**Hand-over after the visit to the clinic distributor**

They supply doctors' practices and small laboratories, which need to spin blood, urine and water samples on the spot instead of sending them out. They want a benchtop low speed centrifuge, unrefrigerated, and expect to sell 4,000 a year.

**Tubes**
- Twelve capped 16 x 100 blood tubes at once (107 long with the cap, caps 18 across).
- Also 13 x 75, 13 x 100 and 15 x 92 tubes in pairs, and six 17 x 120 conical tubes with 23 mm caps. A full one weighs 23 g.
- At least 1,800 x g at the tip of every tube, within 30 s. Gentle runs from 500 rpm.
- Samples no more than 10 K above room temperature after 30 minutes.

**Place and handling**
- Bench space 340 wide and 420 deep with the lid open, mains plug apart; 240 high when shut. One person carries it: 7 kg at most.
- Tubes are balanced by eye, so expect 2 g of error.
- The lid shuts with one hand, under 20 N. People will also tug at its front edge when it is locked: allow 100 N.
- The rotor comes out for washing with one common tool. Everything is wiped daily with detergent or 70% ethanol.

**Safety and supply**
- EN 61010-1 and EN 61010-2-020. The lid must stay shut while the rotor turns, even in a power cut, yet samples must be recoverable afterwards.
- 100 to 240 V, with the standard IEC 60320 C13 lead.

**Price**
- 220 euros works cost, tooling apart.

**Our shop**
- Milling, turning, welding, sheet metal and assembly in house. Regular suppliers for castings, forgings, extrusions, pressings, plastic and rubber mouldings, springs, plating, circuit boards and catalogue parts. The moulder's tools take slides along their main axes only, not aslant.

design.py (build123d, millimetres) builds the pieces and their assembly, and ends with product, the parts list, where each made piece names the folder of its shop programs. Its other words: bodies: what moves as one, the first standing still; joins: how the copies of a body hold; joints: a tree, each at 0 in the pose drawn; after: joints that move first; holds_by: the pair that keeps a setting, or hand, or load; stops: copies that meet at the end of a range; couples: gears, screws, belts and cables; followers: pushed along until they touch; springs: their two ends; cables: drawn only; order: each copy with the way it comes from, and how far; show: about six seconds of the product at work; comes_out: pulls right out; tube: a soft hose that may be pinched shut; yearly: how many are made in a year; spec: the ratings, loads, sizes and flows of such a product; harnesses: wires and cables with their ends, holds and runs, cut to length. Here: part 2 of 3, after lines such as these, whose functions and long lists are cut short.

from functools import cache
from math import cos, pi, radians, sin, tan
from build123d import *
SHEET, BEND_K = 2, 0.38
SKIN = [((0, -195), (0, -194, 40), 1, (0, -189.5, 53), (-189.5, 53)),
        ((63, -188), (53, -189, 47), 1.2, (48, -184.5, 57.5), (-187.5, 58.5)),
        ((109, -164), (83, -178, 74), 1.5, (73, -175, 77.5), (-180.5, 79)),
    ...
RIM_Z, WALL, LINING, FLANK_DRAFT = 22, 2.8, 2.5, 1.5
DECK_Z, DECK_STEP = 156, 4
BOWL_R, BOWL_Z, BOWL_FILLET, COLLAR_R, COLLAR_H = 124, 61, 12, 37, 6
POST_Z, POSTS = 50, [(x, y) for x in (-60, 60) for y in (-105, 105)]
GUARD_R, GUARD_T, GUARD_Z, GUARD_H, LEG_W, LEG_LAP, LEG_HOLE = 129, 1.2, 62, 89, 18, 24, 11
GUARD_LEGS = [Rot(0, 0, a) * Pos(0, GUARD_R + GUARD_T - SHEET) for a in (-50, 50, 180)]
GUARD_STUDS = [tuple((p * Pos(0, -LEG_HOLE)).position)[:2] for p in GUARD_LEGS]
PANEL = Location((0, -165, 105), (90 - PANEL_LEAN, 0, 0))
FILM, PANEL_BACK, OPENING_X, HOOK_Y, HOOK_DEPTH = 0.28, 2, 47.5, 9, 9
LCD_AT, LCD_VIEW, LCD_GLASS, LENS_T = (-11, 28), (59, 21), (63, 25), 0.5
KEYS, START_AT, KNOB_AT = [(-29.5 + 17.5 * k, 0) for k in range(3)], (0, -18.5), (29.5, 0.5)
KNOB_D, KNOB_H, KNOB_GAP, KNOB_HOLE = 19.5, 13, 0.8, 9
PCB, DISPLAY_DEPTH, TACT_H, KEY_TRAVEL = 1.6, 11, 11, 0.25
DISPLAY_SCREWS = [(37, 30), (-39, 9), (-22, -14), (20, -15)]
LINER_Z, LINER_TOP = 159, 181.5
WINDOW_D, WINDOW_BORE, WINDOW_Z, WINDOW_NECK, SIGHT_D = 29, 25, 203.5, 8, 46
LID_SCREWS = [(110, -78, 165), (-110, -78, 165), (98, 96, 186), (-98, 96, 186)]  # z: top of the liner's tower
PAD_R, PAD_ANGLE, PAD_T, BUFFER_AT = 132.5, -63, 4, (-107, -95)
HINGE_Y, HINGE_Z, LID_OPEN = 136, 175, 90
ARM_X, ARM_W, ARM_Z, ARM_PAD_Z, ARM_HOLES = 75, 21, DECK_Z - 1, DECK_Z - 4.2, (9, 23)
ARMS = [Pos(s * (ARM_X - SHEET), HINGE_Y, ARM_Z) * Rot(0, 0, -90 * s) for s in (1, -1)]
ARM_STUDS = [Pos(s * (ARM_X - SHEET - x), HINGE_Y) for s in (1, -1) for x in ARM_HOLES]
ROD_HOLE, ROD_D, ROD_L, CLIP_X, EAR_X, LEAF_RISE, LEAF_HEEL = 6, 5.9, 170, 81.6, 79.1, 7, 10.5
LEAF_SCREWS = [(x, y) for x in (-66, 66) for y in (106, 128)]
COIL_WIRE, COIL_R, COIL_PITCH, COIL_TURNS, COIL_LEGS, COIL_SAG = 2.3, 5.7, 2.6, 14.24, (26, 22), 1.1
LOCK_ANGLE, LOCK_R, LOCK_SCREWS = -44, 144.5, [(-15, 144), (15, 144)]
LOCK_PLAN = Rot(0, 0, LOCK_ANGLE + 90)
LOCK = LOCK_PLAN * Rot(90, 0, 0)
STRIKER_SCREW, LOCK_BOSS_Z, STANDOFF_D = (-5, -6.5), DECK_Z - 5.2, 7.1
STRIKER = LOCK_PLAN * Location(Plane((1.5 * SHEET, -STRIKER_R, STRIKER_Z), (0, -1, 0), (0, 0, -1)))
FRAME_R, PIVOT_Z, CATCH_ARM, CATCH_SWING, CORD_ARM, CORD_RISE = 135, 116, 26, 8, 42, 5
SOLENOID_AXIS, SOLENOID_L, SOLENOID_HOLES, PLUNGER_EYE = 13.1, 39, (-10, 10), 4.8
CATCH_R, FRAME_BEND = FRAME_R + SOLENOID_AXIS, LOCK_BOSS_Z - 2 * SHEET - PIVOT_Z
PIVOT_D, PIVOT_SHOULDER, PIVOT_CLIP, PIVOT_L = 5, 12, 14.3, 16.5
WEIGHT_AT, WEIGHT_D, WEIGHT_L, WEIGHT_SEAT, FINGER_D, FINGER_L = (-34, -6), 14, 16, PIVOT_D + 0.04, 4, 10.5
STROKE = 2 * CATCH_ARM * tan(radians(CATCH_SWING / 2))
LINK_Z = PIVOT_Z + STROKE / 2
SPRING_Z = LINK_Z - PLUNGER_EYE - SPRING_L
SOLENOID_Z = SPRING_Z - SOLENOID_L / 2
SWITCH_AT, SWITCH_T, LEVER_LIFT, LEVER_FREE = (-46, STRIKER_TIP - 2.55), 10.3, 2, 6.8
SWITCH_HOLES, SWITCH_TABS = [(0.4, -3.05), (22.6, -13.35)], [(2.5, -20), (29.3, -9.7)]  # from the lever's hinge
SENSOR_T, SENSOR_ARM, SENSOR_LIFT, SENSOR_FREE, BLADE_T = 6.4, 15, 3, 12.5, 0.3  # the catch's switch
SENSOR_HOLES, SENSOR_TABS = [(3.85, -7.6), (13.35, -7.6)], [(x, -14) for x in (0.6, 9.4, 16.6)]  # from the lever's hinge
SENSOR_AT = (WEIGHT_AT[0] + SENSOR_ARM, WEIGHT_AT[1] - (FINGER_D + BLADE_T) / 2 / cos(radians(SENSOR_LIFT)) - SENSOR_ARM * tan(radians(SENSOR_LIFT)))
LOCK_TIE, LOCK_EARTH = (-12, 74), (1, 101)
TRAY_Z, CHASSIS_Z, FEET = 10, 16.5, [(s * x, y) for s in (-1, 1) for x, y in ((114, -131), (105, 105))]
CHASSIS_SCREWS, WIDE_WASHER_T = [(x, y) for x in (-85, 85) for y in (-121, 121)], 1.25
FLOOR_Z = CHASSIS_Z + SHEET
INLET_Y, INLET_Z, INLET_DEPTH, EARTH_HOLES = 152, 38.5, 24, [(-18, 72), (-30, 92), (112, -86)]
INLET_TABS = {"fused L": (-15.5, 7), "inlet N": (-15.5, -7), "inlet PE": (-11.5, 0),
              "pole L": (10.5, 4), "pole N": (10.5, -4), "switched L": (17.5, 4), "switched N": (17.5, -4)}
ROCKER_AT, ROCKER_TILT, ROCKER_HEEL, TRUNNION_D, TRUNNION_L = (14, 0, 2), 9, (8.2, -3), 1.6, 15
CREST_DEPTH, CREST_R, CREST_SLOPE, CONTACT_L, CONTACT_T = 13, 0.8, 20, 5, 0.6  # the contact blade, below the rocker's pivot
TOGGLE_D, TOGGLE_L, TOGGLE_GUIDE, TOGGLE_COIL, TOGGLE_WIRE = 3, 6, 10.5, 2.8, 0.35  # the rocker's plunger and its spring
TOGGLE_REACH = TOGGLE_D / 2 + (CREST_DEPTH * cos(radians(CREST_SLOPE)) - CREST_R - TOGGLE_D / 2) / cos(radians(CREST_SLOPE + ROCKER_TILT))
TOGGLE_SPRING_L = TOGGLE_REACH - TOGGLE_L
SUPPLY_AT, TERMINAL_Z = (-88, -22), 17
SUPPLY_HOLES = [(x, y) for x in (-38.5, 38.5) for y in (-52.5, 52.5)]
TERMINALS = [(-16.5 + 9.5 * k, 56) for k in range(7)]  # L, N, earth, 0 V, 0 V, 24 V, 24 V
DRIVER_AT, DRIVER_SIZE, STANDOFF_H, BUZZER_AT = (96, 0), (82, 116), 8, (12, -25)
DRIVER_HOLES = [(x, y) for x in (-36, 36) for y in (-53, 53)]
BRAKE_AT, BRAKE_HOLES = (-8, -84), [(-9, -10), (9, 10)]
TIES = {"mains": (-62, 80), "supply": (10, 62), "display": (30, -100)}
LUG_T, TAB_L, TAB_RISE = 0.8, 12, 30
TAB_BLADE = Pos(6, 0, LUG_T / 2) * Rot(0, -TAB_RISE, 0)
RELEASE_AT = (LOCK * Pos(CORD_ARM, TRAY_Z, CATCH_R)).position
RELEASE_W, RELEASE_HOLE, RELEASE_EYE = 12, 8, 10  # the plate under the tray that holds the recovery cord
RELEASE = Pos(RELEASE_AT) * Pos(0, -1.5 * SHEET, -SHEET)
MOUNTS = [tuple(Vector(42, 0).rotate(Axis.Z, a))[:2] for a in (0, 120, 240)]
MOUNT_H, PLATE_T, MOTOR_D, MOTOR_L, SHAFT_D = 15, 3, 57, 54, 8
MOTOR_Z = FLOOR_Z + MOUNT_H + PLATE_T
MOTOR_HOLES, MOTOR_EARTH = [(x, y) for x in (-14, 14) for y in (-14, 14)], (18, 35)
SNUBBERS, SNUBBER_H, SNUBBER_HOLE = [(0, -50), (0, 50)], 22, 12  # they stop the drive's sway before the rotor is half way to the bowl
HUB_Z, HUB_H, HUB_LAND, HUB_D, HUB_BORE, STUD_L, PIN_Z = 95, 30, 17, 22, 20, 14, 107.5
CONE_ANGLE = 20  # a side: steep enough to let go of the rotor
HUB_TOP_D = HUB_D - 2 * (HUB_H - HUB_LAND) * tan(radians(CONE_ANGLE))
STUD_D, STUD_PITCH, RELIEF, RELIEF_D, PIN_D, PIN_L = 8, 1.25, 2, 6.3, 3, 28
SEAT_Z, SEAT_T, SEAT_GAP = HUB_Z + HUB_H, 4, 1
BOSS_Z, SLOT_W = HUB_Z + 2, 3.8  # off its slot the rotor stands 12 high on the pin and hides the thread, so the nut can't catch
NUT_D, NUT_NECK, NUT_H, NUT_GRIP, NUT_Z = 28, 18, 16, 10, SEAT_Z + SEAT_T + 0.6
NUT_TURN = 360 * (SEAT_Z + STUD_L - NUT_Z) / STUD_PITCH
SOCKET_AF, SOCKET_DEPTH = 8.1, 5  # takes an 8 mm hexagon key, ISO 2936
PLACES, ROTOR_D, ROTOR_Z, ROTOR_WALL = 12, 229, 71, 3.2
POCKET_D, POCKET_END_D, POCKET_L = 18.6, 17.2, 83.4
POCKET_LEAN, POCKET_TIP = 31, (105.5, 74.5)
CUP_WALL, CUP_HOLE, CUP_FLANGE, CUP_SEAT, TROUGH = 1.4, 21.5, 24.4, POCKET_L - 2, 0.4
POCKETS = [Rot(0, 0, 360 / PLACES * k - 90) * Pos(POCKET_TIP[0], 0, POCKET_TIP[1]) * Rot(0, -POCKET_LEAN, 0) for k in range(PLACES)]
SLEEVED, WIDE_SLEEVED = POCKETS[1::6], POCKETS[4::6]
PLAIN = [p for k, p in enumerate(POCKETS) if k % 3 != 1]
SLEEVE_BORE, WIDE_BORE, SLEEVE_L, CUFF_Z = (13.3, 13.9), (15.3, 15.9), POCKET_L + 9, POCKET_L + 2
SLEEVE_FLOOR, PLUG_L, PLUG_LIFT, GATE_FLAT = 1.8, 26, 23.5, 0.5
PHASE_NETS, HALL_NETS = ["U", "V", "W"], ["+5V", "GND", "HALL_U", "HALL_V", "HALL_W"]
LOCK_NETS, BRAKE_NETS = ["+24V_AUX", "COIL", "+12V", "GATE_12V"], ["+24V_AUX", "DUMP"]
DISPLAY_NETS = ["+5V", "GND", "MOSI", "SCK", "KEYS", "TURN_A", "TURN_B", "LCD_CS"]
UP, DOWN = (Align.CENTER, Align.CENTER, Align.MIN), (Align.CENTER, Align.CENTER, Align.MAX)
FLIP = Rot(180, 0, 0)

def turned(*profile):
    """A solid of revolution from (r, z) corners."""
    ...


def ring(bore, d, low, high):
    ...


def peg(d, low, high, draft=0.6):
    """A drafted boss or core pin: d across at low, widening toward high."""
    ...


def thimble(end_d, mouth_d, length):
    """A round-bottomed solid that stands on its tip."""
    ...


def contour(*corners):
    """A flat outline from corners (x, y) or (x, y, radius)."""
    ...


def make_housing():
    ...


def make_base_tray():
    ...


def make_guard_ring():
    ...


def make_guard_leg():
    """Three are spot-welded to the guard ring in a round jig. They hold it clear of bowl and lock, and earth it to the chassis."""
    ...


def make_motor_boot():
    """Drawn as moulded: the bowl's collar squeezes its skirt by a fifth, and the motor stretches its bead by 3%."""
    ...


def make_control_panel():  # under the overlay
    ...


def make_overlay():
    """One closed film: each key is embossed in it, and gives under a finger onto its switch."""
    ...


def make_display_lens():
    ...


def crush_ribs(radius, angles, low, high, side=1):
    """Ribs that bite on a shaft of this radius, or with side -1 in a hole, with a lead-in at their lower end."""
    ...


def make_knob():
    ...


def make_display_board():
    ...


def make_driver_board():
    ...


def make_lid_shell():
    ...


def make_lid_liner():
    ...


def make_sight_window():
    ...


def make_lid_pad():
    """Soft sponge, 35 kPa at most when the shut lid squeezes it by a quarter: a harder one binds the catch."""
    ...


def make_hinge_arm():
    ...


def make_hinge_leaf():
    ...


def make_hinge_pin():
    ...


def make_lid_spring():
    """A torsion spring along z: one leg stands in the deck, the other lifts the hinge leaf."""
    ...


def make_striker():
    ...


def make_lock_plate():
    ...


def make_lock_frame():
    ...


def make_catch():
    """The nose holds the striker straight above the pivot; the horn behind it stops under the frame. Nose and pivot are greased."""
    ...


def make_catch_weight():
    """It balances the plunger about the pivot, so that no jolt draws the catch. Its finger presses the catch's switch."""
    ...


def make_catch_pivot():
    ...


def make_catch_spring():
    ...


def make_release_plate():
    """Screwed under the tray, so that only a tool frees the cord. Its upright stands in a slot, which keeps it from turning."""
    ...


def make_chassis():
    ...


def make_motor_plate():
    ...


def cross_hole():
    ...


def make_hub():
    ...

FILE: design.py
def make_rotor_nut():
    with BuildPart() as nut:
        with Locations((0, 0, NUT_H)):
            Cylinder(NUT_D / 2, NUT_GRIP, align=DOWN)
        chamfer(nut.edges().filter_by(GeomType.CIRCLE), 1)
        Cylinder(NUT_NECK / 2, NUT_H, align=UP)
        with Locations((0, 0, NUT_H)):
            CounterBoreHole(STUD_D / 2, SOCKET_AF / 2 + 0.1, SOCKET_DEPTH + 0.5)
        with BuildSketch(Plane.XY.offset(NUT_H)):
            RegularPolygon(SOCKET_AF / 2, 6, major_radius=False)
        extrude(amount=-SOCKET_DEPTH, mode=Mode.SUBTRACT)
    return nut.part


def rotor_body(inset=0):
    """The rotor's cap: a cone over the hub, a funnel square to the pockets, a skirt that backs them, and a short rim."""
    lean, top = radians(POCKET_LEAN), SEAT_Z + SEAT_T - inset
    along, out = CUP_SEAT + 0.3 - inset, POCKET_D / 2 + CUP_WALL - TROUGH + ROTOR_WALL - inset
    r, z = POCKET_TIP[0] - along * sin(lean) + out * cos(lean), POCKET_TIP[1] + along * cos(lean) + out * sin(lean)
    rim, neck = ROTOR_D / 2 - inset, HUB_D / 2 + 2.4 - inset
    with BuildPart() as body:
        with BuildSketch(Plane.XZ):
            add(contour((0, ROTOR_Z - inset), (rim, ROTOR_Z - inset), (rim - 0.2, z - (rim - 0.2 - r) / tan(lean - radians(0.55)), 8 - inset),
                        (r, z) if inset else (r, z, 1.2), (neck, z - (r - neck) * tan(lean), 3 + inset), (HUB_TOP_D / 2 + 2.4 - inset, top), (0, top)))
        revolve()
    return body.part.rotate(Axis.Z, 180 / PLACES)


def cup_body():
    return Pos(0, 0, -CUP_WALL) * Rot(0, 0, 180) * thimble(POCKET_END_D + 2 * CUP_WALL, POCKET_D + 2 * CUP_WALL, POCKET_L + CUP_WALL)


def rotor_moulding():
    trough = cup_body().split(Plane.XY.offset(CUP_SEAT - ROTOR_WALL), Keep.BOTTOM)
    with BuildPart() as hollow:
        add(rotor_body(ROTOR_WALL))
        with Locations(POCKETS):  # each cup lies in a trough of the skirt, which takes its whole sideways load
            add(trough)
        with BuildSketch(Plane.XY.offset(PIN_Z + 3)), PolarLocations(56, PLACES, 180 / PLACES):
            Rectangle(90, 1.4)
        extrude(amount=50, taper=-0.6, mode=Mode.SUBTRACT)
        add(peg(HUB_D + 6, BOSS_Z, SEAT_Z + SEAT_T), mode=Mode.SUBTRACT)
    with BuildPart() as rotor:
        add(rotor_body())
        add(hollow.part, mode=Mode.SUBTRACT)
        with Locations([p * Pos(0, 0, CUP_SEAT) * Rot(0, 0, 90) for p in POCKETS]):  # a flat seat for each cup
            add(turned((0, 0), (CUP_FLANGE / 2 + 0.1, 0), (CUP_FLANGE / 2 + 2.1, 2), (0, 2)), mode=Mode.SUBTRACT)
        # The nut draws it down on the hub's cone, clear of the shoulder, and the cross pin drives it by the slot
        ceiling, top = SEAT_Z + SEAT_GAP, SEAT_Z + SEAT_T
        flare = SEAT_GAP * tan(radians(CONE_ANGLE))
        add(turned((0, BOSS_Z), (HUB_D / 2 + 0.55, BOSS_Z), (HUB_D / 2 + flare, HUB_Z + HUB_LAND - SEAT_GAP), (HUB_TOP_D / 2 - flare, ceiling),
                   (4.25, ceiling), (4.25, top), (0, top)), mode=Mode.SUBTRACT)
        with BuildSketch(Plane.YZ):
            Polygon((0, BOSS_Z), (SLOT_W / 2 + 1, BOSS_Z), (SLOT_W / 2 + 0.15, BOSS_Z + 1.5), (SLOT_W / 2, PIN_Z + 2.5), (0, PIN_Z + 2.5), align=None)
            mirror(about=Plane.YZ)
        extrude(amount=HUB_D, both=True, mode=Mode.SUBTRACT)
    return rotor.part


def make_rotor():
    with BuildPart() as rotor:
        add(rotor_moulding())
        with Locations([p * Pos(0, 0, CUP_SEAT) for p in POCKETS]):
            Hole(CUP_HOLE / 2, ROTOR_WALL + 0.3)
    return rotor.part


def make_pocket_cup():  # the mould's slides can't run aslant, so the pockets are cups that are pressed in up to their collars
    with BuildPart() as cup:
        add(cup_body())
        add([ring(POCKET_D, CUP_FLANGE, CUP_SEAT, POCKET_L), *crush_ribs(CUP_HOLE / 2, range(30, 360, 60), CUP_SEAT - 3, CUP_SEAT, -1)])
        add(thimble(POCKET_END_D, POCKET_D, POCKET_L), mode=Mode.SUBTRACT)
        chamfer(cup.edges().group_by(Axis.Z)[-1].sort_by(SortBy.LENGTH)[0], 0.5)
    return cup.part


def make_sleeve(bore=SLEEVE_BORE):  # takes 13 x 75 and 13 x 100 tubes
    r = POCKET_D / 2
    with BuildPart() as sleeve:
        add(thimble(POCKET_END_D - 0.3, POCKET_D - 0.3, CUFF_Z))
        # A cuff for the fingers, wide enough for the tube's cap
        add(turned((0, CUFF_Z - 1.4), (r + 1.5, CUFF_Z - 1.4), (r + 1.7, SLEEVE_L), (r + 0.4, SLEEVE_L), (r + 0.2, CUFF_Z), (0, CUFF_Z)))
        with Locations((0, 0, SLEEVE_FLOOR)):
            add(thimble(*bore, CUFF_Z - SLEEVE_FLOOR), mode=Mode.SUBTRACT)
        chamfer(sleeve.edges().filter_by_position(Axis.Z, CUFF_Z - 0.1, CUFF_Z + 0.1).sort_by(SortBy.LENGTH)[0], 0.5)
        split(bisect_by=Plane.XY.offset(GATE_FLAT))
    return sleeve.part


def make_wide_sleeve():  # takes 15 x 92 tubes
    return make_sleeve(WIDE_BORE)


def make_sleeve_plug():  # raises a 75 mm tube
    with BuildPart() as plug:
        add(thimble(12.8, 13.1, PLUG_L))
        with Locations((0, 0, 1.5)):
            add(thimble(9.7, 10, PLUG_L - 1.5), mode=Mode.SUBTRACT)
        split(bisect_by=Plane.XY.offset(GATE_FLAT))
    return plug.part


# Bought parts

@cache
def screw(d, length, head_d, head_h):
    with BuildPart() as part:
        with BuildSketch(Plane.XZ):
            add(contour((0, -length), (0.38 * d, -length), (d / 2, 0.12 * d - length), (d / 2, 0), (head_d / 2, 0), (head_d / 2, head_h, 0.8 * head_h), (0, head_h)))
        revolve()
        with BuildSketch(Plane.XY.offset(head_h)):
            RegularPolygon(0.36 * d, 6)
        extrude(amount=-0.6 * head_h, mode=Mode.SUBTRACT)
    return part.part


def make_lock_nut(d=4, flats=7, height=5):
    with BuildPart() as nut:
        with BuildSketch():
            RegularPolygon(flats / 2, 6, major_radius=False)
            Circle(d / 2, mode=Mode.SUBTRACT)
        extrude(amount=0.8 * d)
        add(ring(d, flats - 0.4, 0.8 * d, height))
    return nut.part


def make_clinch_nut(d, hole, body, height):
    return ring(d, body, 0, height) + ring(d, hole, -0.9, 0)


def make_earth_tab():
    with BuildPart() as tab:
        add(ring(4.3, 9, 0, LUG_T))
        for place, length in ((Pos(3, 0, LUG_T / 2), 3.2), (TAB_BLADE, TAB_L)):
            with Locations(place):
                Box(length, 6.3, LUG_T, align=(Align.MIN, Align.CENTER, Align.CENTER))
    return tab.part


def make_clip():
    with BuildPart() as clip:
        add(ring(4, 9, 0, 0.7))
        Box(5, 3.3, 2, align=(Align.MIN, Align.CENTER, Align.CENTER), mode=Mode.SUBTRACT)
    return clip.part


def make_motor():
    with BuildPart() as motor:
        Cylinder(MOTOR_D / 2, MOTOR_L, align=UP)
        chamfer(motor.edges().filter_by(GeomType.CIRCLE), 1.5)
        with Locations((0, 0, MOTOR_L)):
            Hole(SHAFT_D / 2 + 0.02, 45)
        with Locations(MOTOR_HOLES):
            Cylinder(2, 7, align=UP, mode=Mode.SUBTRACT)
    return motor.part


def make_motor_shaft():
    with BuildPart() as shaft:
        add(peg(SHAFT_D, MOTOR_L - 45, HUB_Z + HUB_BORE - 2 - MOTOR_Z, 0))
        chamfer(shaft.edges().group_by(Axis.Z)[-1], 0.5)
        add(Pos(0, 0, -MOTOR_Z) * cross_hole(), mode=Mode.SUBTRACT)
    return shaft.part


def make_power_supply():
    with BuildPart() as supply:
        Box(97, 129, 30, align=UP)
        with Locations((0, 56, 15)):
            Box(97, 17, 15, align=UP, mode=Mode.SUBTRACT)
        with Locations(TERMINALS):
            Cylinder(3.3, TERMINAL_Z, align=UP)
        with Locations(SUPPLY_HOLES):
            Cylinder(1.5, 3, align=UP, mode=Mode.SUBTRACT)
    return supply.part


def make_inlet():
    ledge, floor = Vector(ROCKER_HEEL).rotate(Axis.Z, -ROCKER_TILT).Y, make_contact_blade().bounding_box().min.Z - CREST_DEPTH
    with BuildPart() as inlet:
        for size, depth in (((51.5, 31, 2), 3), ((47.1, 27.1, 2.3), -INLET_DEPTH)):
            with BuildSketch():
                RectangleRounded(*size)
            extrude(amount=depth)
        with BuildSketch(Plane.XY.offset(3)):  # IEC 60320 C14
            Polygon((-22, -12.3), (-10, -12.3), (-5, -7.3), (-5, 7.3), (-10, 12.3), (-22, 12.3), align=None)
        extrude(amount=-16.5, mode=Mode.SUBTRACT)
        with Locations((-15.5, -7, -14), (-15.5, 7, -14), (-11.5, 0, -14)):
            Box(4, 2, 15.5, align=UP)
        with Locations(ROCKER_AT):  # the rocker's heels stop on the ledges of its well, and the blade stands between them
            Box(13, 19.2, -2 * ledge, mode=Mode.SUBTRACT)
            Box(13, 2 * CONTACT_L + 0.2, -2 * floor, mode=Mode.SUBTRACT)
            Cylinder(TRUNNION_D / 2 + 0.05, TRUNNION_L + 0.2, rotation=(0, 90, 0), mode=Mode.SUBTRACT)
        with Locations((1, 0, 3)):  # fuse drawer
            Box(8, 24, 1)
        with Locations([(*tab, -INLET_DEPTH) for tab in INLET_TABS.values()]):
            Box(4.8, 0.8, 8, align=DOWN)
        with BuildSketch(Plane.YZ):
            Polygon((13.2, -SHEET), (13.2, -9), (14.6, -SHEET), align=None)
            mirror(about=Plane.YZ)
        extrude(amount=4, both=True)
    return inlet.part


def make_rocker():
    y, z = ROCKER_HEEL
    with BuildPart() as rocker:
        with BuildSketch(Plane.YZ):
            Polygon((-y, z), (y, z), (8.8, 3.2), (0, 1.8), (-8.8, 3.2), align=None)
        extrude(amount=6.4, both=True)
        # Trunnions, and the guide for the spring and plunger
        Cylinder(TRUNNION_D / 2, TRUNNION_L, rotation=(0, 90, 0))
        Cylinder(TOGGLE_D / 2 + 0.9, TOGGLE_GUIDE, align=DOWN)
        Cylinder(TOGGLE_D / 2 + 0.05, TOGGLE_GUIDE, align=DOWN, mode=Mode.SUBTRACT)
    return rocker.part


def make_rocker_spring():
    return ring(TOGGLE_COIL - 2 * TOGGLE_WIRE, TOGGLE_COIL, 0, TOGGLE_SPRING_L)


def make_contact_blade():
    """About the centre of its crest. The greased plunger climbs one flank, and snaps the rocker home down the other."""
    with BuildPart() as blade:
        with BuildSketch(Plane.YZ):
            with BuildLine():
                crest = CenterArc((0, 0), CREST_R - CONTACT_T / 2, 90 - CREST_SLOPE, 2 * CREST_SLOPE)
                PolarLine(crest @ 0, CONTACT_L, -CREST_SLOPE)
                PolarLine(crest @ 1, CONTACT_L, 180 + CREST_SLOPE)
            trace(line_width=CONTACT_T)
        extrude(amount=6.4, both=True)
    return blade.part


def make_brake_resistor():
    with BuildPart() as resistor:
        Box(27, 14, 14, align=UP)
        with Locations(BRAKE_HOLES):
            Box(9, 8, 2, align=UP)
            Hole(1.7)
    return resistor.part


def make_solenoid():
    """Its plunger runs along z, and its base looks toward +y."""
    with BuildPart() as solenoid:
        with Locations((0, SOLENOID_AXIS - 12, 0)):
            Box(28, 24, SOLENOID_L)
            with Locations((0, -1.6, 0)):
                Box(28, 24, SOLENOID_L - 3.2, mode=Mode.SUBTRACT)
        Cylinder(10.5, SOLENOID_L)
        with Locations((0, 0, SOLENOID_L / 2)):
            CounterBoreHole(1.6, 5.1, 0.7 * SOLENOID_L)
        with Locations([Location((0, SOLENOID_AXIS, z), (-90, 0, 0)) for z in SOLENOID_HOLES]):
            Hole(1.5, 1.6)
    return solenoid.part


def make_plunger():
    """About its cross hole."""
    pole = SPRING_Z - 0.7 * SOLENOID_L + STROKE - LINK_Z
    with BuildPart() as plunger:
        add([peg(10, pole, 4.2, 0), peg(3, pole - 22.7, pole, 0), peg(13.2, -PLUNGER_EYE, 0.6 - PLUNGER_EYE, 0)])
        with Locations((0, 0, 4.2)):
            Box(10, 3, 8, align=DOWN, mode=Mode.SUBTRACT)
        Cylinder(1.5, 10, rotation=(90, 0, 0), mode=Mode.SUBTRACT)
    return plunger.part


def make_lid_switch():
    """About its lever's hinge."""
    with BuildPart() as switch:
        with Locations((11.5, -8.2)):
            Box(27.8, 15.9, SWITCH_T)
        with Locations((0, 0, 1.2 - SWITCH_T / 2), (0, 0, SWITCH_T / 2 - 1.2)):
            Box(3, 2, 2.4)
        Cylinder(0.8, SWITCH_T - 2, mode=Mode.SUBTRACT)
        with Locations(SWITCH_HOLES):
            Cylinder(1.55, SWITCH_T, mode=Mode.SUBTRACT)
        with Locations(Pos(SWITCH_TABS[0]) * Rot(0, 0, 90), Pos(SWITCH_TABS[1]), Pos(SWITCH_TABS[1]) * Pos(0, 6)):  # common, open, closed
            Box(8.2, 0.5, 4.8)
    return switch.part


def make_switch_lever():
    with BuildPart() as lever:
        Cylinder(0.7, SWITCH_T - 2.2)
        with Locations((25, 0.65)):
            Box(50, 0.5, 4.4)
    return lever.part


def make_catch_switch():
    """About its lever's hinge."""
    with BuildPart() as switch:
        with Locations((8.6, -5.4)):
            Box(19.8, 10.2, SENSOR_T)
        with Locations((0, 0, 0.65 - SENSOR_T / 2), (0, 0, SENSOR_T / 2 - 0.65)):
            Box(2, 1.6, 1.3)
        Cylinder(0.45, SENSOR_T - 1, mode=Mode.SUBTRACT)
        with Locations(SENSOR_HOLES):
            Cylinder(1.175, SENSOR_T, mode=Mode.SUBTRACT)
        with Locations(SENSOR_TABS):  # common, open, closed
            Box(0.5, 4, 3.2, align=(Align.CENTER, Align.MIN, Align.CENTER))
    return switch.part


def make_catch_switch_lever():
    with BuildPart() as lever:
        Cylinder(0.4, SENSOR_T - 1.2)
        with Locations((8, 0)):
            Box(16, BLADE_T, 3.6)
    return lever.part


def make_display():
    with BuildPart() as display:
        Box(*LCD_GLASS, DISPLAY_DEPTH - PANEL_BACK - 0.5, align=UP)
    return display.part


def make_encoder():
    with BuildPart() as encoder:
        Box(12, 12, 6.5, align=UP)
        add(ring(6.05, 7, 6.5, 11.5))
    return encoder.part


def make_encoder_shaft():
    with BuildPart() as shaft:
        add(peg(6, 6.5, 21.5, 0))
        with Locations((0, 3.5, 14.5)):
            Box(6, 4, 7, align=UP, mode=Mode.SUBTRACT)
    return shaft.part


def make_key_switch():
    with BuildPart() as switch:
        Box(6, 6, 3.5, align=UP)
        with Locations((0, 0, 3.5)):
            Hole(1.8, 2 + KEY_TRAVEL)
    return switch.part


def make_tube(d, length):
    with BuildPart() as tube:
        add(thimble(d, d, length))
        with Locations((0, 0, 1)):
            add(thimble(d - 2, d - 2, length), mode=Mode.SUBTRACT)
    return tube.part


def make_cap(d, tube_d):
    return turned((0, 0), (tube_d / 2, 0), (tube_d / 2, -8), (d / 2, -8), (d / 2, 6), (d / 2 - 1, 7), (0, 7))


def point(place):
    return [round(v, 3) for v in place.position]


def way(place, direction=(0, 0, 1)):
    return [round(v, 5) for v in (place * Pos(direction)).position - place.position]


def copies(name, count, first=1):
    return [f"{name}-{k}" for k in range(first, first + count)]


def locked(name, count, first=1):
    return copies(f"{name}, nylon patch", count, first)


def put(names, direction=(0, 0, 1), travel=40, **more):
    return {"put": [names] if isinstance(names, str) else names, "from": list(direction), "travel": travel, **more}


BOARD = PANEL * Pos(0, 0, -DISPLAY_DEPTH)
SWITCHES = [BOARD * Pos(p) for p in (*KEYS, START_AT)]
HINGE = Location((0, HINGE_Y, HINGE_Z), (0, 90, 0))
COIL = Pos(0, -COIL_SAG, -COIL_SAG) * HINGE * Rot(0, 0, 90)
INLET = Location((0, INLET_Y, INLET_Z), (-90, 0, 0))
ROCKER = INLET * Pos(ROCKER_AT)
TOGGLE = ROCKER * Rot(-ROCKER_TILT, 0, 0)
PIVOT = LOCK * Pos(0, PIVOT_Z, FRAME_R)
LINK = LOCK * Pos(CATCH_ARM, LINK_Z, CATCH_R)
CORD_EYE = LOCK * Pos(CORD_ARM, PIVOT_Z + CORD_RISE, CATCH_R)
CORD_END = Pos(RELEASE_AT) * Pos(0, 0, RELEASE_EYE - SHEET)
SOLENOID = LOCK_PLAN * Pos(CATCH_ARM, -CATCH_R)
LEVER = LOCK * Pos(*SWITCH_AT, FRAME_R + SWITCH_T / 2)
SENSOR = PIVOT * Pos(*SENSOR_AT, SENSOR_T / 2) * Rot(0, 180, 0)
EARTHS = [*((Pos(*p, CHASSIS_Z), SHEET) for p in EARTH_HOLES), (Pos(*MOTOR_EARTH, MOTOR_Z - PLATE_T), PLATE_T), (LOCK * Pos(*LOCK_EARTH, FRAME_R - SHEET), SHEET)]
EARTH_TAB = Pos(*EARTH_HOLES[2], FLOOR_Z) * Rot(0, 0, -90)
SHORT_TUBE_Z = SLEEVE_FLOOR + PLUG_LIFT

if __name__ == "__main__":
    m4x6, m4x8, m4x16 = (screw(4, length, 7.6, 2.2) for length in (6, 8, 16))
    m3x4, m3x6, m3x18 = (screw(3, length, 5.6, 2.4) for length in (4, 6, 18))
    case_screw, panel_screw = screw(3.5, 13, 6.6, 2.9), screw(2.9, 9.5, 5.5, 2.4)
    stud, lock_nut, clip, arm = peg(4, 0, 12, 0), make_lock_nut(), make_clip(), make_hinge_arm()
    cup, sleeve, wide_sleeve, plug = make_pocket_cup(), make_sleeve(), make_wide_sleeve(), make_sleeve_plug()
    foot = turned((0, -2), (11.5, -2), (11.5, 0), (12.5, 0), (10.5, -TRAY_Z), (0, -TRAY_Z))
    foot_stud, wide_washer = turned((0, -2), (11.5, -2), (11.5, 0), (3, 0), (3, 18), (0, 18)), ring(4.3, 15, 0, WIDE_WASHER_T)
    mount_stud = turned((0, -10), (2, -10), (2, 0), (7.2, 0), (7.2, 1.5), (0, 1.5))
    assembly = Compound(children=[
        Location() * make_base_tray(),  # Base tray-1
        Location() * make_housing(),  # Housing-1
        *[Pos(x, y, TRAY_Z) * foot for x, y in FEET],  # Foot
        *[Pos(x, y, TRAY_Z) * foot_stud for x, y in FEET],  # Foot stud
        *[Pos(x, y, FLOOR_Z) * make_clinch_nut(6, 8.7, 11, 4) for x, y in FEET],  # Foot nut
        *[Pos(x, y, TRAY_Z) * FLIP * wide_washer for x, y in CHASSIS_SCREWS],  # Wide washer
        *[Pos(x, y, TRAY_Z - WIDE_WASHER_T) * FLIP * m4x16 for x, y in CHASSIS_SCREWS],  # Chassis screw, nylon patch
        *[Pos(x, y, FLOOR_Z) * make_clinch_nut(4, 5.4, 7.9, 2) for x, y in CHASSIS_SCREWS],  # Chassis nut
        *[Pos(x, y, POST_Z - LINING) * FLIP * case_screw for x, y in POSTS],  # Case screw
        Pos(0, 0, GUARD_Z) * make_guard_ring(),  # Guard ring-1
        *[Pos(0, 0, FLOOR_Z) * p * make_guard_leg() for p in GUARD_LEGS],  # Guard leg
        *[Pos(x, y, CHASSIS_Z) * stud for x, y in GUARD_STUDS],  # Guard stud
        *[Pos(x, y, FLOOR_Z + SHEET) * lock_nut for x, y in GUARD_STUDS],  # Guard nut
        RELEASE * make_release_plate(),  # Release plate-1
        Pos(0, 0, CHASSIS_Z) * make_chassis(),  # Chassis-1
        *[p * stud for p, _ in EARTHS],  # Earth stud
        *[p * Pos(0, 0, sheet + LUG_T) * lock_nut for p, sheet in EARTHS],  # Earth nut
        EARTH_TAB * make_earth_tab(),  # Earth tab-1
        INLET * make_inlet(),  # Mains inlet-1
        TOGGLE * make_rocker(),  # Mains rocker-1
        TOGGLE * Pos(0, 0, -TOGGLE_SPRING_L) * make_rocker_spring(),  # Rocker spring-1
        TOGGLE * Pos(0, 0, -TOGGLE_REACH) * thimble(TOGGLE_D, TOGGLE_D, TOGGLE_L),  # Rocker plunger-1
        ROCKER * Pos(0, 0, -CREST_DEPTH) * make_contact_blade(),  # Contact blade-1
        Pos(*SUPPLY_AT, FLOOR_Z) * make_power_supply(),  # Power supply-1
        *[Pos(*SUPPLY_AT, CHASSIS_Z) * Pos(p) * FLIP * m3x4 for p in SUPPLY_HOLES],  # Unit screw, nylon patch
        Pos(*BRAKE_AT, FLOOR_Z) * make_brake_resistor(),  # Brake resistor-1
        *[Pos(*BRAKE_AT, FLOOR_Z + 2) * Pos(p) * m3x6 for p in BRAKE_HOLES],  # Pan screw, nylon patch
        *[Pos(*BRAKE_AT, CHASSIS_Z) * Pos(p) * FLIP * make_clinch_nut(3, 4.2, 6.3, 1.5) for p in BRAKE_HOLES],  # Clinch nut
        *[Pos(*DRIVER_AT, CHASSIS_Z) * Pos(p) * ring(3, 4.2, 0, STANDOFF_H) for p in DRIVER_HOLES],  # Standoff
        Pos(*DRIVER_AT, CHASSIS_Z + STANDOFF_H) * make_driver_board(),  # Driver board-1
        *[Pos(*DRIVER_AT, CHASSIS_Z + STANDOFF_H + PCB) * Pos(p) * m3x6 for p in DRIVER_HOLES],  # Pan screw, nylon patch
        *[Pos(x, y, FLOOR_Z) * peg(15, 1.5, MOUNT_H - 1.5, 0) for x, y in MOUNTS],  # Mount rubber
        *[Pos(x, y, FLOOR_Z) * mount_stud for x, y in MOUNTS],  # Mount lower stud
        *[Pos(x, y, FLOOR_Z + MOUNT_H) * FLIP * mount_stud for x, y in MOUNTS],  # Mount upper stud
        *[Pos(x, y, CHASSIS_Z) * FLIP * lock_nut for x, y in MOUNTS],  # Mount nut
        *[Pos(x, y, MOTOR_Z) * lock_nut for x, y in MOUNTS],  # Mount nut
        Pos(0, 0, MOTOR_Z - PLATE_T) * make_motor_plate(),  # Motor plate-1
        *[Pos(x, y, CHASSIS_Z) * ring(4, STANDOFF_D, 0, SNUBBER_H) for x, y in SNUBBERS],  # Snubber post
        *[Pos(x, y, CHASSIS_Z + SNUBBER_H) * wide_washer for x, y in SNUBBERS],  # Wide washer
        *[Pos(x, y, CHASSIS_Z + SNUBBER_H + WIDE_WASHER_T) * m4x8 for x, y in SNUBBERS],  # Snubber screw, nylon patch
        Pos(0, 0, MOTOR_Z) * make_motor(),  # Motor-1
        Pos(0, 0, MOTOR_Z) * make_motor_shaft(),  # Motor shaft-1
        *[Pos(x, y, MOTOR_Z - PLATE_T) * FLIP * m4x8 for x, y in MOTOR_HOLES],  # Motor screw, nylon patch
        Pos(0, 0, BOWL_Z) * make_motor_boot(),  # Motor boot-1
        Pos(0, 0, HUB_Z) * make_hub(),  # Hub-1
        Location((-PIN_L / 2, 0, PIN_Z), (0, 90, 0)) * ring(1.8, PIN_D, 0, PIN_L),  # Cross pin-1
        Location() * make_rotor(),  # Rotor-1
        *[p * cup for p in POCKETS],  # Pocket cup
        Pos(0, 0, NUT_Z) * ring(8.2, 16, -0.6, 0),  # Rotor washer-1
        Pos(0, 0, NUT_Z) * make_rotor_nut(),  # Rotor nut-1
        *[p * make_tube(15.6, 100) for p in PLAIN],  # Tube
        *[p * Pos(0, 0, 100) * make_cap(18, 15.6) for p in PLAIN],  # Tube cap
        *[p * sleeve for p in SLEEVED],  # Sleeve
        *[p * Pos(0, 0, SLEEVE_FLOOR) * plug for p in SLEEVED],  # Sleeve plug
        *[p * Pos(0, 0, SHORT_TUBE_Z) * make_tube(12.5, 75) for p in SLEEVED],  # Short tube
        *[p * Pos(0, 0, SHORT_TUBE_Z + 75) * make_cap(16, 12.5) for p in SLEEVED],  # Short tube cap
        *[p * wide_sleeve for p in WIDE_SLEEVED],  # Wide sleeve
        *[p * Pos(0, 0, SLEEVE_FLOOR) * make_tube(15, 92) for p in WIDE_SLEEVED],  # Wide tube
        *[p * Pos(0, 0, SLEEVE_FLOOR + 92) * make_cap(17.5, 15) for p in WIDE_SLEEVED],  # Wide tube cap
        PANEL * make_control_panel(),  # Control panel-1
        PANEL * Pos(0, 0, -FILM) * make_overlay(),  # Overlay-1
        PANEL * Pos(*LCD_AT, -FILM - LENS_T) * make_display_lens(),  # Display lens-1
        BOARD * Pos(0, 0, -PCB) * make_display_board(),  # Display board-1
        *[BOARD * Pos(x, y, -PCB) * FLIP * panel_screw for x, y in DISPLAY_SCREWS],  # Panel screw
        BOARD * Pos(LCD_AT) * make_display(),  # Display-1
        BOARD * Pos(KNOB_AT) * make_encoder(),  # Encoder-1
        BOARD * Pos(KNOB_AT) * make_encoder_shaft(),  # Encoder shaft-1
        PANEL * Pos(*KNOB_AT, KNOB_GAP) * make_knob(),  # Knob-1
        *[p * make_key_switch() for p in SWITCHES],  # Key switch
        *[p * peg(3.5, 1.5, TACT_H, 0) for p in SWITCHES],  # Key stem
        LOCK_PLAN * Pos(0, -LOCK_R, ARM_Z) * make_lock_plate(),  # Lock plate-1
        *[LOCK_PLAN * Pos(t, -r, DECK_Z) * m4x6 for t, r in LOCK_SCREWS],  # Plate screw, nylon patch
        *[LOCK_PLAN * Pos(t, -r, LOCK_BOSS_Z - SHEET) * ring(4, STANDOFF_D, 0, 6) for t, r in LOCK_SCREWS],  # Lock standoff
        PIVOT * Pos(0, 0, -SHEET) * make_lock_frame(),  # Lock frame-1
        PIVOT * make_catch_pivot(),  # Catch pivot-1
        PIVOT * Pos(0, 0, PIVOT_SHOULDER) * make_catch(),  # Catch-1
        PIVOT * Pos(*WEIGHT_AT, PIVOT_SHOULDER) * make_catch_weight(),  # Catch weight-1
        PIVOT * Pos(0, 0, PIVOT_CLIP) * clip,  # Clip-1

        SOLENOID * Pos(0, 0, SOLENOID_Z) * make_solenoid(),  # Solenoid-1
        SOLENOID * Pos(0, 0, LINK_Z) * make_plunger(),  # Solenoid plunger-1
        SOLENOID * Pos(0, 0, SPRING_Z) * make_catch_spring(),  # Catch spring-1
        LINK * Pos(0, 0, -5) * ring(1.8, PIN_D, 0, 10),  # Link pin-1
        *[LOCK * Pos(CATCH_ARM, SOLENOID_Z + z, FRAME_R - SHEET) * FLIP * m3x4 for z in SOLENOID_HOLES],  # Unit screw, nylon patch
        LEVER * make_lid_switch(),  # Lid switch-1
        LEVER * Rot(0, 0, LEVER_LIFT) * make_switch_lever(),  # Lid switch lever-1
        *[LEVER * Pos(x, y, -SWITCH_T / 2 - SHEET) * FLIP * m3x18 for x, y in SWITCH_HOLES],  # Switch screw
        *[LEVER * Pos(x, y, SWITCH_T / 2) * make_lock_nut(3, 5.5, 4) for x, y in SWITCH_HOLES],  # Switch nut
        SENSOR * make_catch_switch(),  # Catch switch-1
        SENSOR * Rot(0, 0, SENSOR_LIFT) * make_catch_switch_lever(),  # Catch switch lever-1
        *[SENSOR * Pos(x, y, SENSOR_T / 2 + SHEET) * screw(2, 12, 4, 1.6) for x, y in SENSOR_HOLES],  # Small screw
        *[SENSOR * Pos(x, y, -SENSOR_T / 2) * FLIP * make_lock_nut(2, 4, 2.2) for x, y in SENSOR_HOLES],  # Small nut
        Location() * make_lid_shell(),  # Lid shell-1
        Location() * make_lid_liner(),  # Lid liner-1
        Pos(0, 0, WINDOW_Z) * make_sight_window(),  # Sight window-1
        STRIKER * make_striker(),  # Striker-1
        Rot(0, 0, PAD_ANGLE + 90) * Pos(0, -PAD_R, LINER_Z - PAD_T) * make_lid_pad(),  # Lid pad-1
        *[Pos(x, y, z - LINING) * FLIP * case_screw for x, y, z in LID_SCREWS],  # Case screw
        Location(Plane((0, HINGE_Y, HINGE_Z + LEAF_RISE + SHEET), (0, 1, 0), (0, 0, -1))) * make_hinge_leaf(),  # Hinge leaf-1
        *[Pos(x, y, HINGE_Z + LEAF_RISE + SHEET) * case_screw for x, y in LEAF_SCREWS],  # Case screw
        STRIKER * Pos(*STRIKER_SCREW, SHEET) * case_screw,  # Case screw-13
        RELEASE * Pos(0, -RELEASE_HOLE) * FLIP * case_screw,  # Case screw-14
        *[p * arm for p in ARMS],  # Hinge arm
        *[p * Pos(0, 0, ARM_Z + SHEET) * FLIP * stud for p in ARM_STUDS],  # Arm stud
        *[p * Pos(0, 0, ARM_PAD_Z - 0.8) * ring(4.3, 9, 0, 0.8) for p in ARM_STUDS],  # Arm washer
        *[p * Pos(0, 0, ARM_PAD_Z - 0.8) * FLIP * lock_nut for p in ARM_STUDS],  # Arm nut
        HINGE * make_hinge_pin(),  # Hinge pin-1
        *[HINGE * side * Pos(0, 0, EAR_X - 1.7) * ring(6.4, 12, 0, 1.6) for side in (Location(), FLIP)],  # Hinge washer
        *[HINGE * side * Pos(0, 0, CLIP_X) * clip for side in (Location(), FLIP)],  # Clip
        COIL * make_lid_spring(),  # Lid spring-1
    ])

WHITE, GREY, ZINC, STAINLESS = "#f4f4f2 plastic", "#8b8b92 plastic", "galvanised steel DX51D", "stainless steel 304"
MADE = {"Housing": ("PC-ABS V0", WHITE), "Base tray": ("PC-ABS V0", GREY), "Lid shell": ("PC-ABS V0", WHITE), "Lid liner": ("PC-ABS V0", GREY),
        "Sight window": ("PC", "clear"), "Lid pad": ("foam", "black foam"), "Control panel": ("PC-ABS V0", GREY), "Overlay": ("PET", "#86828e plastic"),
        "Display lens": ("PC", "clear"), "Knob": ("ABS", WHITE), **dict.fromkeys(("Rotor", "Pocket cup"), ("PA6-GF30", "#d8d8d4 plastic")),
        "Sleeve": ("PP medical", "blue plastic"), "Wide sleeve": ("PP medical", "blue plastic"), "Sleeve plug": ("PP medical", "#30c0c0 plastic"),
        "Hub": ("stainless steel 420", "stainless steel"), "Rotor nut": ("aluminium 6061-T6", "aluminium"), "Motor boot": ("rubber EPDM", "black rubber"),
        "Chassis": (ZINC, "zinc steel"), "Motor plate": (ZINC, "zinc steel"), "Lock frame": (ZINC, "zinc steel"),
        **dict.fromkeys(("Guard ring", "Guard leg"), ("steel DC01", "zinc steel")), "Catch weight": ("brass C360", "brass"),
        "Hinge leaf": (ZINC, "zinc steel"), "Hinge arm": (STAINLESS, "stainless steel"), "Striker": (STAINLESS, "stainless steel"),
        "Release plate": (STAINLESS, "stainless steel"),
        "Lock plate": (STAINLESS, "stainless steel"), "Catch": (STAINLESS, "stainless steel"), "Catch pivot": ("brass C260", "brass"),
        "Hinge pin": ("free-cutting steel 11SMnPb30", "nickel"), "Lid spring": ("spring steel", "steel"), "Catch spring": (STAINLESS, "stainless steel"),
        "Driver board": ("FR4", "green"), "Display board": ("FR4", "green")}
STANDARD = {"Motor screw, nylon patch": "ISO7380 M4x8", "Snubber screw, nylon patch": "ISO7380 M4x8", "Plate screw, nylon patch": "ISO7380 M4x6",
            "Pan screw, nylon patch": "ISO7045 M3x6", "Unit screw, nylon patch": "ISO7045 M3x4", "Chassis screw, nylon patch": "ISO7380 M4x16",
            "Switch screw": "ISO7045 M3x18", "Switch nut": "ISO10511 M3", "Small screw": "ISO7045 M2x12", "Small nut": "ISO10511 M2",
            "Case screw": "TAPPING 3.5x13", "Panel screw": "TAPPING 2.9x9.5", "Clinch nut": "CLINCH M3", "Chassis nut": "CLINCH M4", "Foot nut": "CLINCH M6",
            **dict.fromkeys(("Mount nut", "Earth nut", "Guard nut", "Arm nut"), "ISO10511 M4"), **dict.fromkeys(("Earth stud", "Guard stud", "Arm stud"), "STUD M4x12"),
            "Standoff": "STANDOFF M3x8", "Lock standoff": "STANDOFF M4x6", "Snubber post": f"STANDOFF M4x{SNUBBER_H}", "Clip": "DIN6799 4",
            "Hinge washer": "NYLON M6", "Arm washer": "ISO7089 M4"}


def thread(d, pitch, start, end, male=False):
    return {"male": male, "d": d, "pitch": pitch, "from": start, "to": end}


def unit(sold_as, *parts, **more):
    """A bought unit's pieces: name, material, finish, grams and threads."""
    return {name: {"bought": sold_as, "material": material, "finish": finish, "grams": grams, "threads": threads, **more} for name, material, finish, grams, *threads in parts}


PIECES = {
    **{name: {"folder": name.lower().replace(" ", "_"), "material": material, "finish": finish} for name, (material, finish) in MADE.items()},
    **{name: {"bought": size} for name, size in STANDARD.items()},
    **unit("rubber foot with stud 25 x 10, M6 x 18, 28 kg", ("Foot", "rubber", "black rubber", 4),
           ("Foot stud", "zinc steel", "zinc steel", 10, thread(6, 1, [0, 0, 0], [0, 0, 18], True))),
    **unit("wide flat washer DIN 522, 15 x 4.3 x 1.25", ("Wide washer", "zinc steel", "zinc steel", 1.6)),
    **unit("push-on earth tab DIN 46244, 6.3 x 0.8, angled, hole M4", ("Earth tab", "brass", "tin", 0.7)),
    # The rotor's washer is drawn flat, as the nut leaves it
    **unit("conical spring washer 16 x 8.2 x 0.6, 1.05 high, 500 N when flat", ("Rotor washer", "stainless spring steel 301", "stainless steel", 0.7)),
    **unit("coiled spring pin ISO 8750, 3 mm, 28 long", ("Cross pin", "spring steel", "steel", 1)),
    **unit("coiled spring pin ISO 8750, 3 mm, 10 long", ("Link pin", "spring steel", "steel", 0.3)),
    **unit("IEC appliance inlet C14 with two-pole switch and time-lag fuse 3.15 A, 250 V, snap-in, 2 mm, rocker 3 N, toggle coil 1 N/mm, free length 9.5",
           ("Mains inlet", "PA6", "black plastic", 26.2), ("Mains rocker", "PC", "red plastic", 1.5), ("Rocker spring", "spring steel", "steel", 0.07),
           ("Rocker plunger", "PA6", "white plastic", 0.05), ("Contact blade", "brass", "silver", 0.7)),
    **unit("switch-mode supply 100-240 V to 24 V 108 W, metal cage 129 x 97 x 30, screw terminals",
           ("Power supply", "aluminium", "aluminium", 340, *(thread(3, 0.5, [*p, 0], [*p, 3]) for p in SUPPLY_HOLES))),
    **unit("aluminium-housed brake resistor 25 ohm 25 W with leads", ("Brake resistor", "aluminium", "gold", 14)),
    **unit("rubber buffer mount 15 x 15 M4, two studs 10 mm", ("Mount rubber", "rubber", "black rubber", 2.4),
           *((f"Mount {end} stud", "zinc steel", "zinc steel", 2.9, thread(4, 0.7, [0, 0, 0], [0, 0, -10], True)) for end in ("lower", "upper"))),
    **unit("brushless DC motor 24 V 60 W, 4500 rpm, 57 x 54, Hall sensors, 8 mm cross-drilled shaft",
           ("Motor", "steel", "black paint", 620, *(thread(4, 0.7, [*p, 0], [*p, 7]) for p in MOTOR_HOLES)), ("Motor shaft", "steel", "steel", 24)),
    **unit("pull solenoid 24 V 12 W, frame 39 x 28 x 24, clevis plunger, no spring",
           ("Solenoid", "zinc steel", "zinc steel", 95, *(thread(3, 0.5, [0, SOLENOID_AXIS, z], [0, SOLENOID_AXIS - 1.6, z]) for z in SOLENOID_HOLES)),
           ("Solenoid plunger", "steel", "steel", 26)),
    **unit("snap-action changeover switch 5 A, case 28 x 16 x 10, hinged lever 50, tabs 4.8",
           ("Lid switch", "PBT", "black plastic", 6.1), ("Lid switch lever", "stainless steel", "stainless steel", 1)),
    **unit("snap-action changeover switch 5 A, case 20 x 10 x 6.4, hinged lever 16, 0.5 N, solder lugs",
           ("Catch switch", "PBT", "black plastic", 1.6), ("Catch switch lever", "stainless steel", "stainless steel", 0.15)),
    **unit("segment LCD, 4 digits and symbols, 16 pins, with LED backlight 5 V, 63 x 25", ("Display", "glass", "#86a0a8 plastic", 14)),
    **unit("incremental encoder EC11, 20 detents, flatted 6 mm shaft", ("Encoder", "zinc steel", "zinc steel", 4), ("Encoder shaft", "aluminium", "aluminium", 1.1)),
    **unit("SMD tact switch 6 x 6, stem 11 high, 2.5 N", ("Key switch", "PA6", "black plastic", 0.3), ("Key stem", "PA6", "black plastic", 0.1)),
    # The user's tubes; their grams include the sample, which is not drawn
    **unit("filled blood tube 16 x 100, 10 mL", ("Tube", "PET", "clear", 16), ("Tube cap", "HDPE", "orange plastic", 2), prop=True),
    **unit("filled blood tube 15 x 92, 7.5 mL", ("Wide tube", "PP", "clear", 13), ("Wide tube cap", "HDPE", "orange plastic", 2), prop=True),
    **unit("filled blood tube 13 x 75, 4 mL", ("Short tube", "PET", "clear", 8), ("Short tube cap", "HDPE", "orange plastic", 1.5), prop=True)}
PIECES["Lid spring"]["flexible"] = True  # stiff wire that gives only by winding up about the hinge pin
PIECES["Catch pivot"]["set"] = True
PIECES["Hub"]["threads"] = [thread(STUD_D, STUD_PITCH, [0, 0, HUB_H + RELIEF], [0, 0, HUB_H + STUD_L], True)]
PIECES["Rotor nut"]["threads"] = [thread(STUD_D, STUD_PITCH, [0, 0, 0], [0, 0, NUT_H - SOCKET_DEPTH - 0.5])]

BELOW, OUTWARD, INWARD, FRONT, BEHIND = (0, 0, -1), way(LOCK), way(LOCK * FLIP), way(PANEL), way(PANEL * FLIP)
KEY_STEMS = dict(zip(("select", "pulse", "door", "start"), copies("Key stem", 4)))
ADAPTED = [(SLEEVED, (["Sleeve"], ["Sleeve plug"], ["Short tube", "Short tube cap"])), (WIDE_SLEEVED, (["Wide sleeve"], ["Wide tube", "Wide tube cap"]))]
CLINCHED = copies("Earth stud", 3) + copies("Guard stud", 3) + copies("Standoff", 4) + copies("Snubber post", 2) + copies("Clinch nut", 2)
TOP_NUTS = copies("Foot nut", 4) + copies("Chassis nut", 4)
CUPS = copies("Pocket cup", PLACES)
OPEN = {"lid": LID_OPEN}
LID = ["Lid shell-1", "Lid liner-1", "Sight window-1", "Striker-1", "Lid pad-1", "Hinge leaf-1", "Hinge pin-1", *copies("Hinge washer", 2),
       *copies("Clip", 2, 2), *copies("Case screw", 9, 5)]
LID_UP = dict.fromkeys(LID, [0, 0, 200])


def end(copy, by, place, out=(0, 0, 1), **more):
    return {"on": copy, "by": by, "at": point(place), "out": way(place, out), **more}


def terminal(k):
    return end("Power supply-1", "fork", Pos(*SUPPLY_AT, FLOOR_Z + TERMINAL_Z) * Pos(TERMINALS[k]), (0, 1, 0), row=[0, 0, 1])


def earth(k, out):
    place, sheet = EARTHS[k - 1]
    return end(f"Earth stud-{k}", "ring M4", place * Pos(0, 0, sheet), out, row=way(place))


def socket(ref, **more):
    return {"board": "Driver board-1", "ref": ref, **more}


def tie(name):
    return {"tie": {"tie": "Chassis-1", "at": [*TIES[name], FLOOR_Z + 2.6], "along": [1, 0, 0]}}


def straight(nets, a, b, size, colours, amps):
    """Wires from each pin of one end to the same pin of another."""
    return [[net, f"{a}.{k}", f"{b}.{k}", f"{size} {colour}", amps] for k, (net, colour) in enumerate(zip(nets, colours.split()), 1)]


def motor_leads(angle):
    return end("Motor-1", "lead", Rot(0, 0, angle) * Pos(MOTOR_D / 2, 0, MOTOR_Z + 10), (1, 0, 0))


EARTH_WIRE, BOARD_FIXED = "0.75 mm2 green-yellow", locked("Pan screw", 6)[-1]
HARNESSES = [
    {"name": "Mains", "after": "Power supply-1", "holds": tie("mains"),
     "ends": {**{name: end("Mains inlet-1", "spade 4.8", INLET * Pos(*tab, -INLET_DEPTH - 1), BELOW) for name, tab in INLET_TABS.items()},
              **{f"supply {core}": terminal(k) for k, core in enumerate(("L", "N", "PE"))}, "earth": earth(1, (1, 0, 0)), "bond": earth(2, (-1, 0, 0))},
     "runs": [["fused L", 45, "pole L"], ["inlet N", 45, "pole N"], ["switched L", 105, "tie", 70, "supply L"], ["switched N", 105, "tie", 60, "supply N"],
              ["inlet PE", 60, "earth"], ["bond", 26, "tie", 55, "supply PE"]],
     "wires": [["L", "fused L.1", "pole L.1", "0.75 mm2 brown", 1], ["N", "inlet N.1", "pole N.1", "0.75 mm2 blue", 1],
               ["L1", "switched L.1", "supply L.1", "0.75 mm2 brown", 1], ["N1", "switched N.1", "supply N.1", "0.75 mm2 blue", 1],
               ["PE", "inlet PE.1", "earth.1", EARTH_WIRE], ["PE", "bond.1", "supply PE.1", EARTH_WIRE]]},
    {"name": "Motor earth", "after": "@drive", "ends": {"plate": earth(4, (0, 1, 0)), "chassis": earth(2, (0, -1, 0))},
     "runs": [["plate", 80, "chassis"]], "wires": [["PE", "plate.1", "chassis.1", EARTH_WIRE]]},
    {"name": "Supply", "after": BOARD_FIXED, "ends": {"plus": terminal(5), "minus": terminal(4), "board": socket("J1")}, "holds": tie("supply"),
     "runs": [["plus", 85, "tie", 85, "board"], ["minus", 95, "tie"]],
     "wires": [["VIN", "plus.1", "board.1", "AWG20 red", 3], ["GND", "minus.1", "board.2", "AWG20 black", 3]]},
    {"name": "Motor", "after": "@drive", "ends": {"motor": motor_leads(40), "board": socket("J2")}, "runs": [["motor", 110, [70, 30, 50], "board"]],
     "wires": straight(PHASE_NETS, "motor", "board", "AWG20", "yellow green blue", 3)},
    {"name": "Hall", "after": "@drive", "ends": {"motor": motor_leads(-60), "board": socket("J3")}, "runs": [["motor", 65, "board"]],
     "wires": straight(HALL_NETS, "motor", "board", "AWG26", "red black yellow green blue", 0.02)},
    {"name": "Brake", "after": BOARD_FIXED, "runs": [["resistor", 115, "board"]],
     "ends": {"resistor": end("Brake resistor-1", "lead", Pos(BRAKE_AT) * Pos(13.5, 0, FLOOR_Z + 7), (1, 0, 0)), "board": socket("J6")},
     "wires": straight(BRAKE_NETS, "resistor", "board", "AWG22 silicone", "white white", 1)},
    # Display and Lock are long enough for the housing to be lifted over the guard ring and tipped forward
    {"name": "Display", "after": BOARD_FIXED, "ends": {"panel": {"board": "Display board-1", "ref": "J1"}, "board": socket("J4")}, "holds": tie("display"),
     "runs": [["board", 95, "tie"], {"via": ["tie", 300, [-25, -125, 32], [-75, -160, 32], [-30, -172, 34], [10, -160, 50], "panel"], "cover": "ties"}],
     "wires": straight(DISPLAY_NETS, "board", "panel", "AWG26", "red black white grey yellow green blue orange", 0.03)},
    {"name": "Lock", "after": "Clip-1", "holds": {"tie": {"tie": "Lock frame-1", "at": point(LOCK * Pos(*LOCK_TIE, FRAME_R + 1.6)), "along": [0, 0, 1]},
                                                  "split": {"at": [96, -140, 30], "along": [0, 1, 0], "after": "@top"}},
     "ends": {"coil": end("Solenoid-1", "lead", SOLENOID * Pos(-10.5, 0, SOLENOID_Z + 8), (-1, 0, 0)), "frame": earth(5, (-0.6, -0.8, 0)),
              "board": socket("J5", after="@top"), "chassis": end("Earth tab-1", "spade 6.3", EARTH_TAB * TAB_BLADE * Pos(TAB_L - 8, 0), (1, 0, 0), after="@top"),
              **{name: end("Lid switch-1", "solder", LEVER * Pos(tab) * Pos(shift), (0, -1, 0))
                 for name, tab, shift in zip(("lid common", "lid contact"), SWITCH_TABS, ((0, -4), (2, -0.25)))},
              **{name: end("Catch switch-1", "solder", SENSOR * Pos(tab), (0, -1, 0)) for name, tab in zip(("catch common", "catch contact"), SENSOR_TABS)}},
     "runs": [["coil", 42, "tie"], ["lid contact", 58, "tie"], ["catch common", 23, "tie"], ["catch contact", 42, "lid common"], ["frame", 20, "tie"],
              {"via": ["tie", 225, [60, -135, 45], [30, -150, 30], [55, -168, 28], [85, -160, 30], "split"], "cover": "ties"},
              ["split", 112, [98, -95, 42], "board"], ["split", 43, "chassis"]],
     "wires": [*straight(LOCK_NETS[:2], "coil", "board", "AWG24", "red black", 0.5), ["PE", "frame.1", "chassis.1", EARTH_WIRE],
               [LOCK_NETS[2], "catch common.1", "board.3", "AWG26 white", 0.02], ["LATCHED", "catch contact.1", "lid common.1", "AWG26 white", 0.02],
               [LOCK_NETS[3], "lid contact.1", "board.4", "AWG26 grey", 0.02]]}]


def act(name, joint, grip, at, by, *curve, source="worked", hold="Housing-1"):
    """What a hand does; the curve is the joint's value against N, or N mm for what is turned."""
    return {"act": name, "joint": joint, "from": curve[0][0], "to": curve[-1][0], "grip": grip, "at": point(at), "hold": hold, "by": by, "curve": curve, "source": source}


LID_FRONT = Pos(0, *SKIN[4][4])
ACTS = [
    act("mains switch", "rocker", "Mains rocker-1", ROCKER * Pos(0, -7, 4), ["Rocker spring-1", ["Rocker plunger-1", "Contact blade-1"]],
        (0, 0), (0.5, 3), (5, 2.8), (ROCKER_TILT, 0.5), (13, -1.2), (17.5, -1.4), (2 * ROCKER_TILT, 0)),
    act("key press", "door", "Key stem-3", PANEL * Pos(KEYS[2]), ["snap dome of the bought switch, under the film"], (0, 0.7), (0.15, 4), (0.2, 3), (KEY_TRAVEL, 4)),
    # While the solenoid draws the catch, pad and spring lift the striker clear of it, 2 degrees; then the hand takes the lid
    act("lid open", "lid", "Lid shell-1", LID_FRONT, ["Lid spring-1"], (2, -0.5), (30, 0.1), (60, 0), (LID_OPEN, -0.4)),
    act("tube from hole", "tube", "Tube cap-1", PLAIN[0] * Pos(0, 0, 100), [["Tube-1", CUPS[0]]], (0, 0.2), (85, 0.15), hold="Rotor-1"),
    act("lid latch", "lid", "Lid shell-1", LID_FRONT, ["Lid spring-1", "Catch spring-1", ["Striker-1", "Catch-1"], ["Lid pad-1", "Housing-1"]],
        (LID_OPEN, 0.4), (30, 0.1), (1.8, 0.5), (1.6, 1.9), (1.15, 2.8), (1, 1), (0.25, 1), (0, 12)),
    act("knob detent", "knob", "Knob-1", PANEL * Pos(*KNOB_AT, 8), ["detent of the bought encoder"], (0, 0), (4.5, 15), (9, 0), (13.5, -8), (18, 0)),
    act("lift", "rotor", "Rotor-1", POCKETS[0] * Pos(10.5, 0, POCKET_L), [["Rotor-1", "Hub-1"]], (0, 20), (1, 7), (45, 7)),
    act("rotor fix", "nut", "Rotor nut-1", Pos(0, 0, NUT_Z + NUT_H - NUT_GRIP / 2), [["Rotor nut-1", "Rotor washer-1"], ["Rotor nut-1", "Hub-1"]],
        (NUT_TURN, 10), (140, 10), (10, 800), (0, 2000), hold="Rotor-1")]
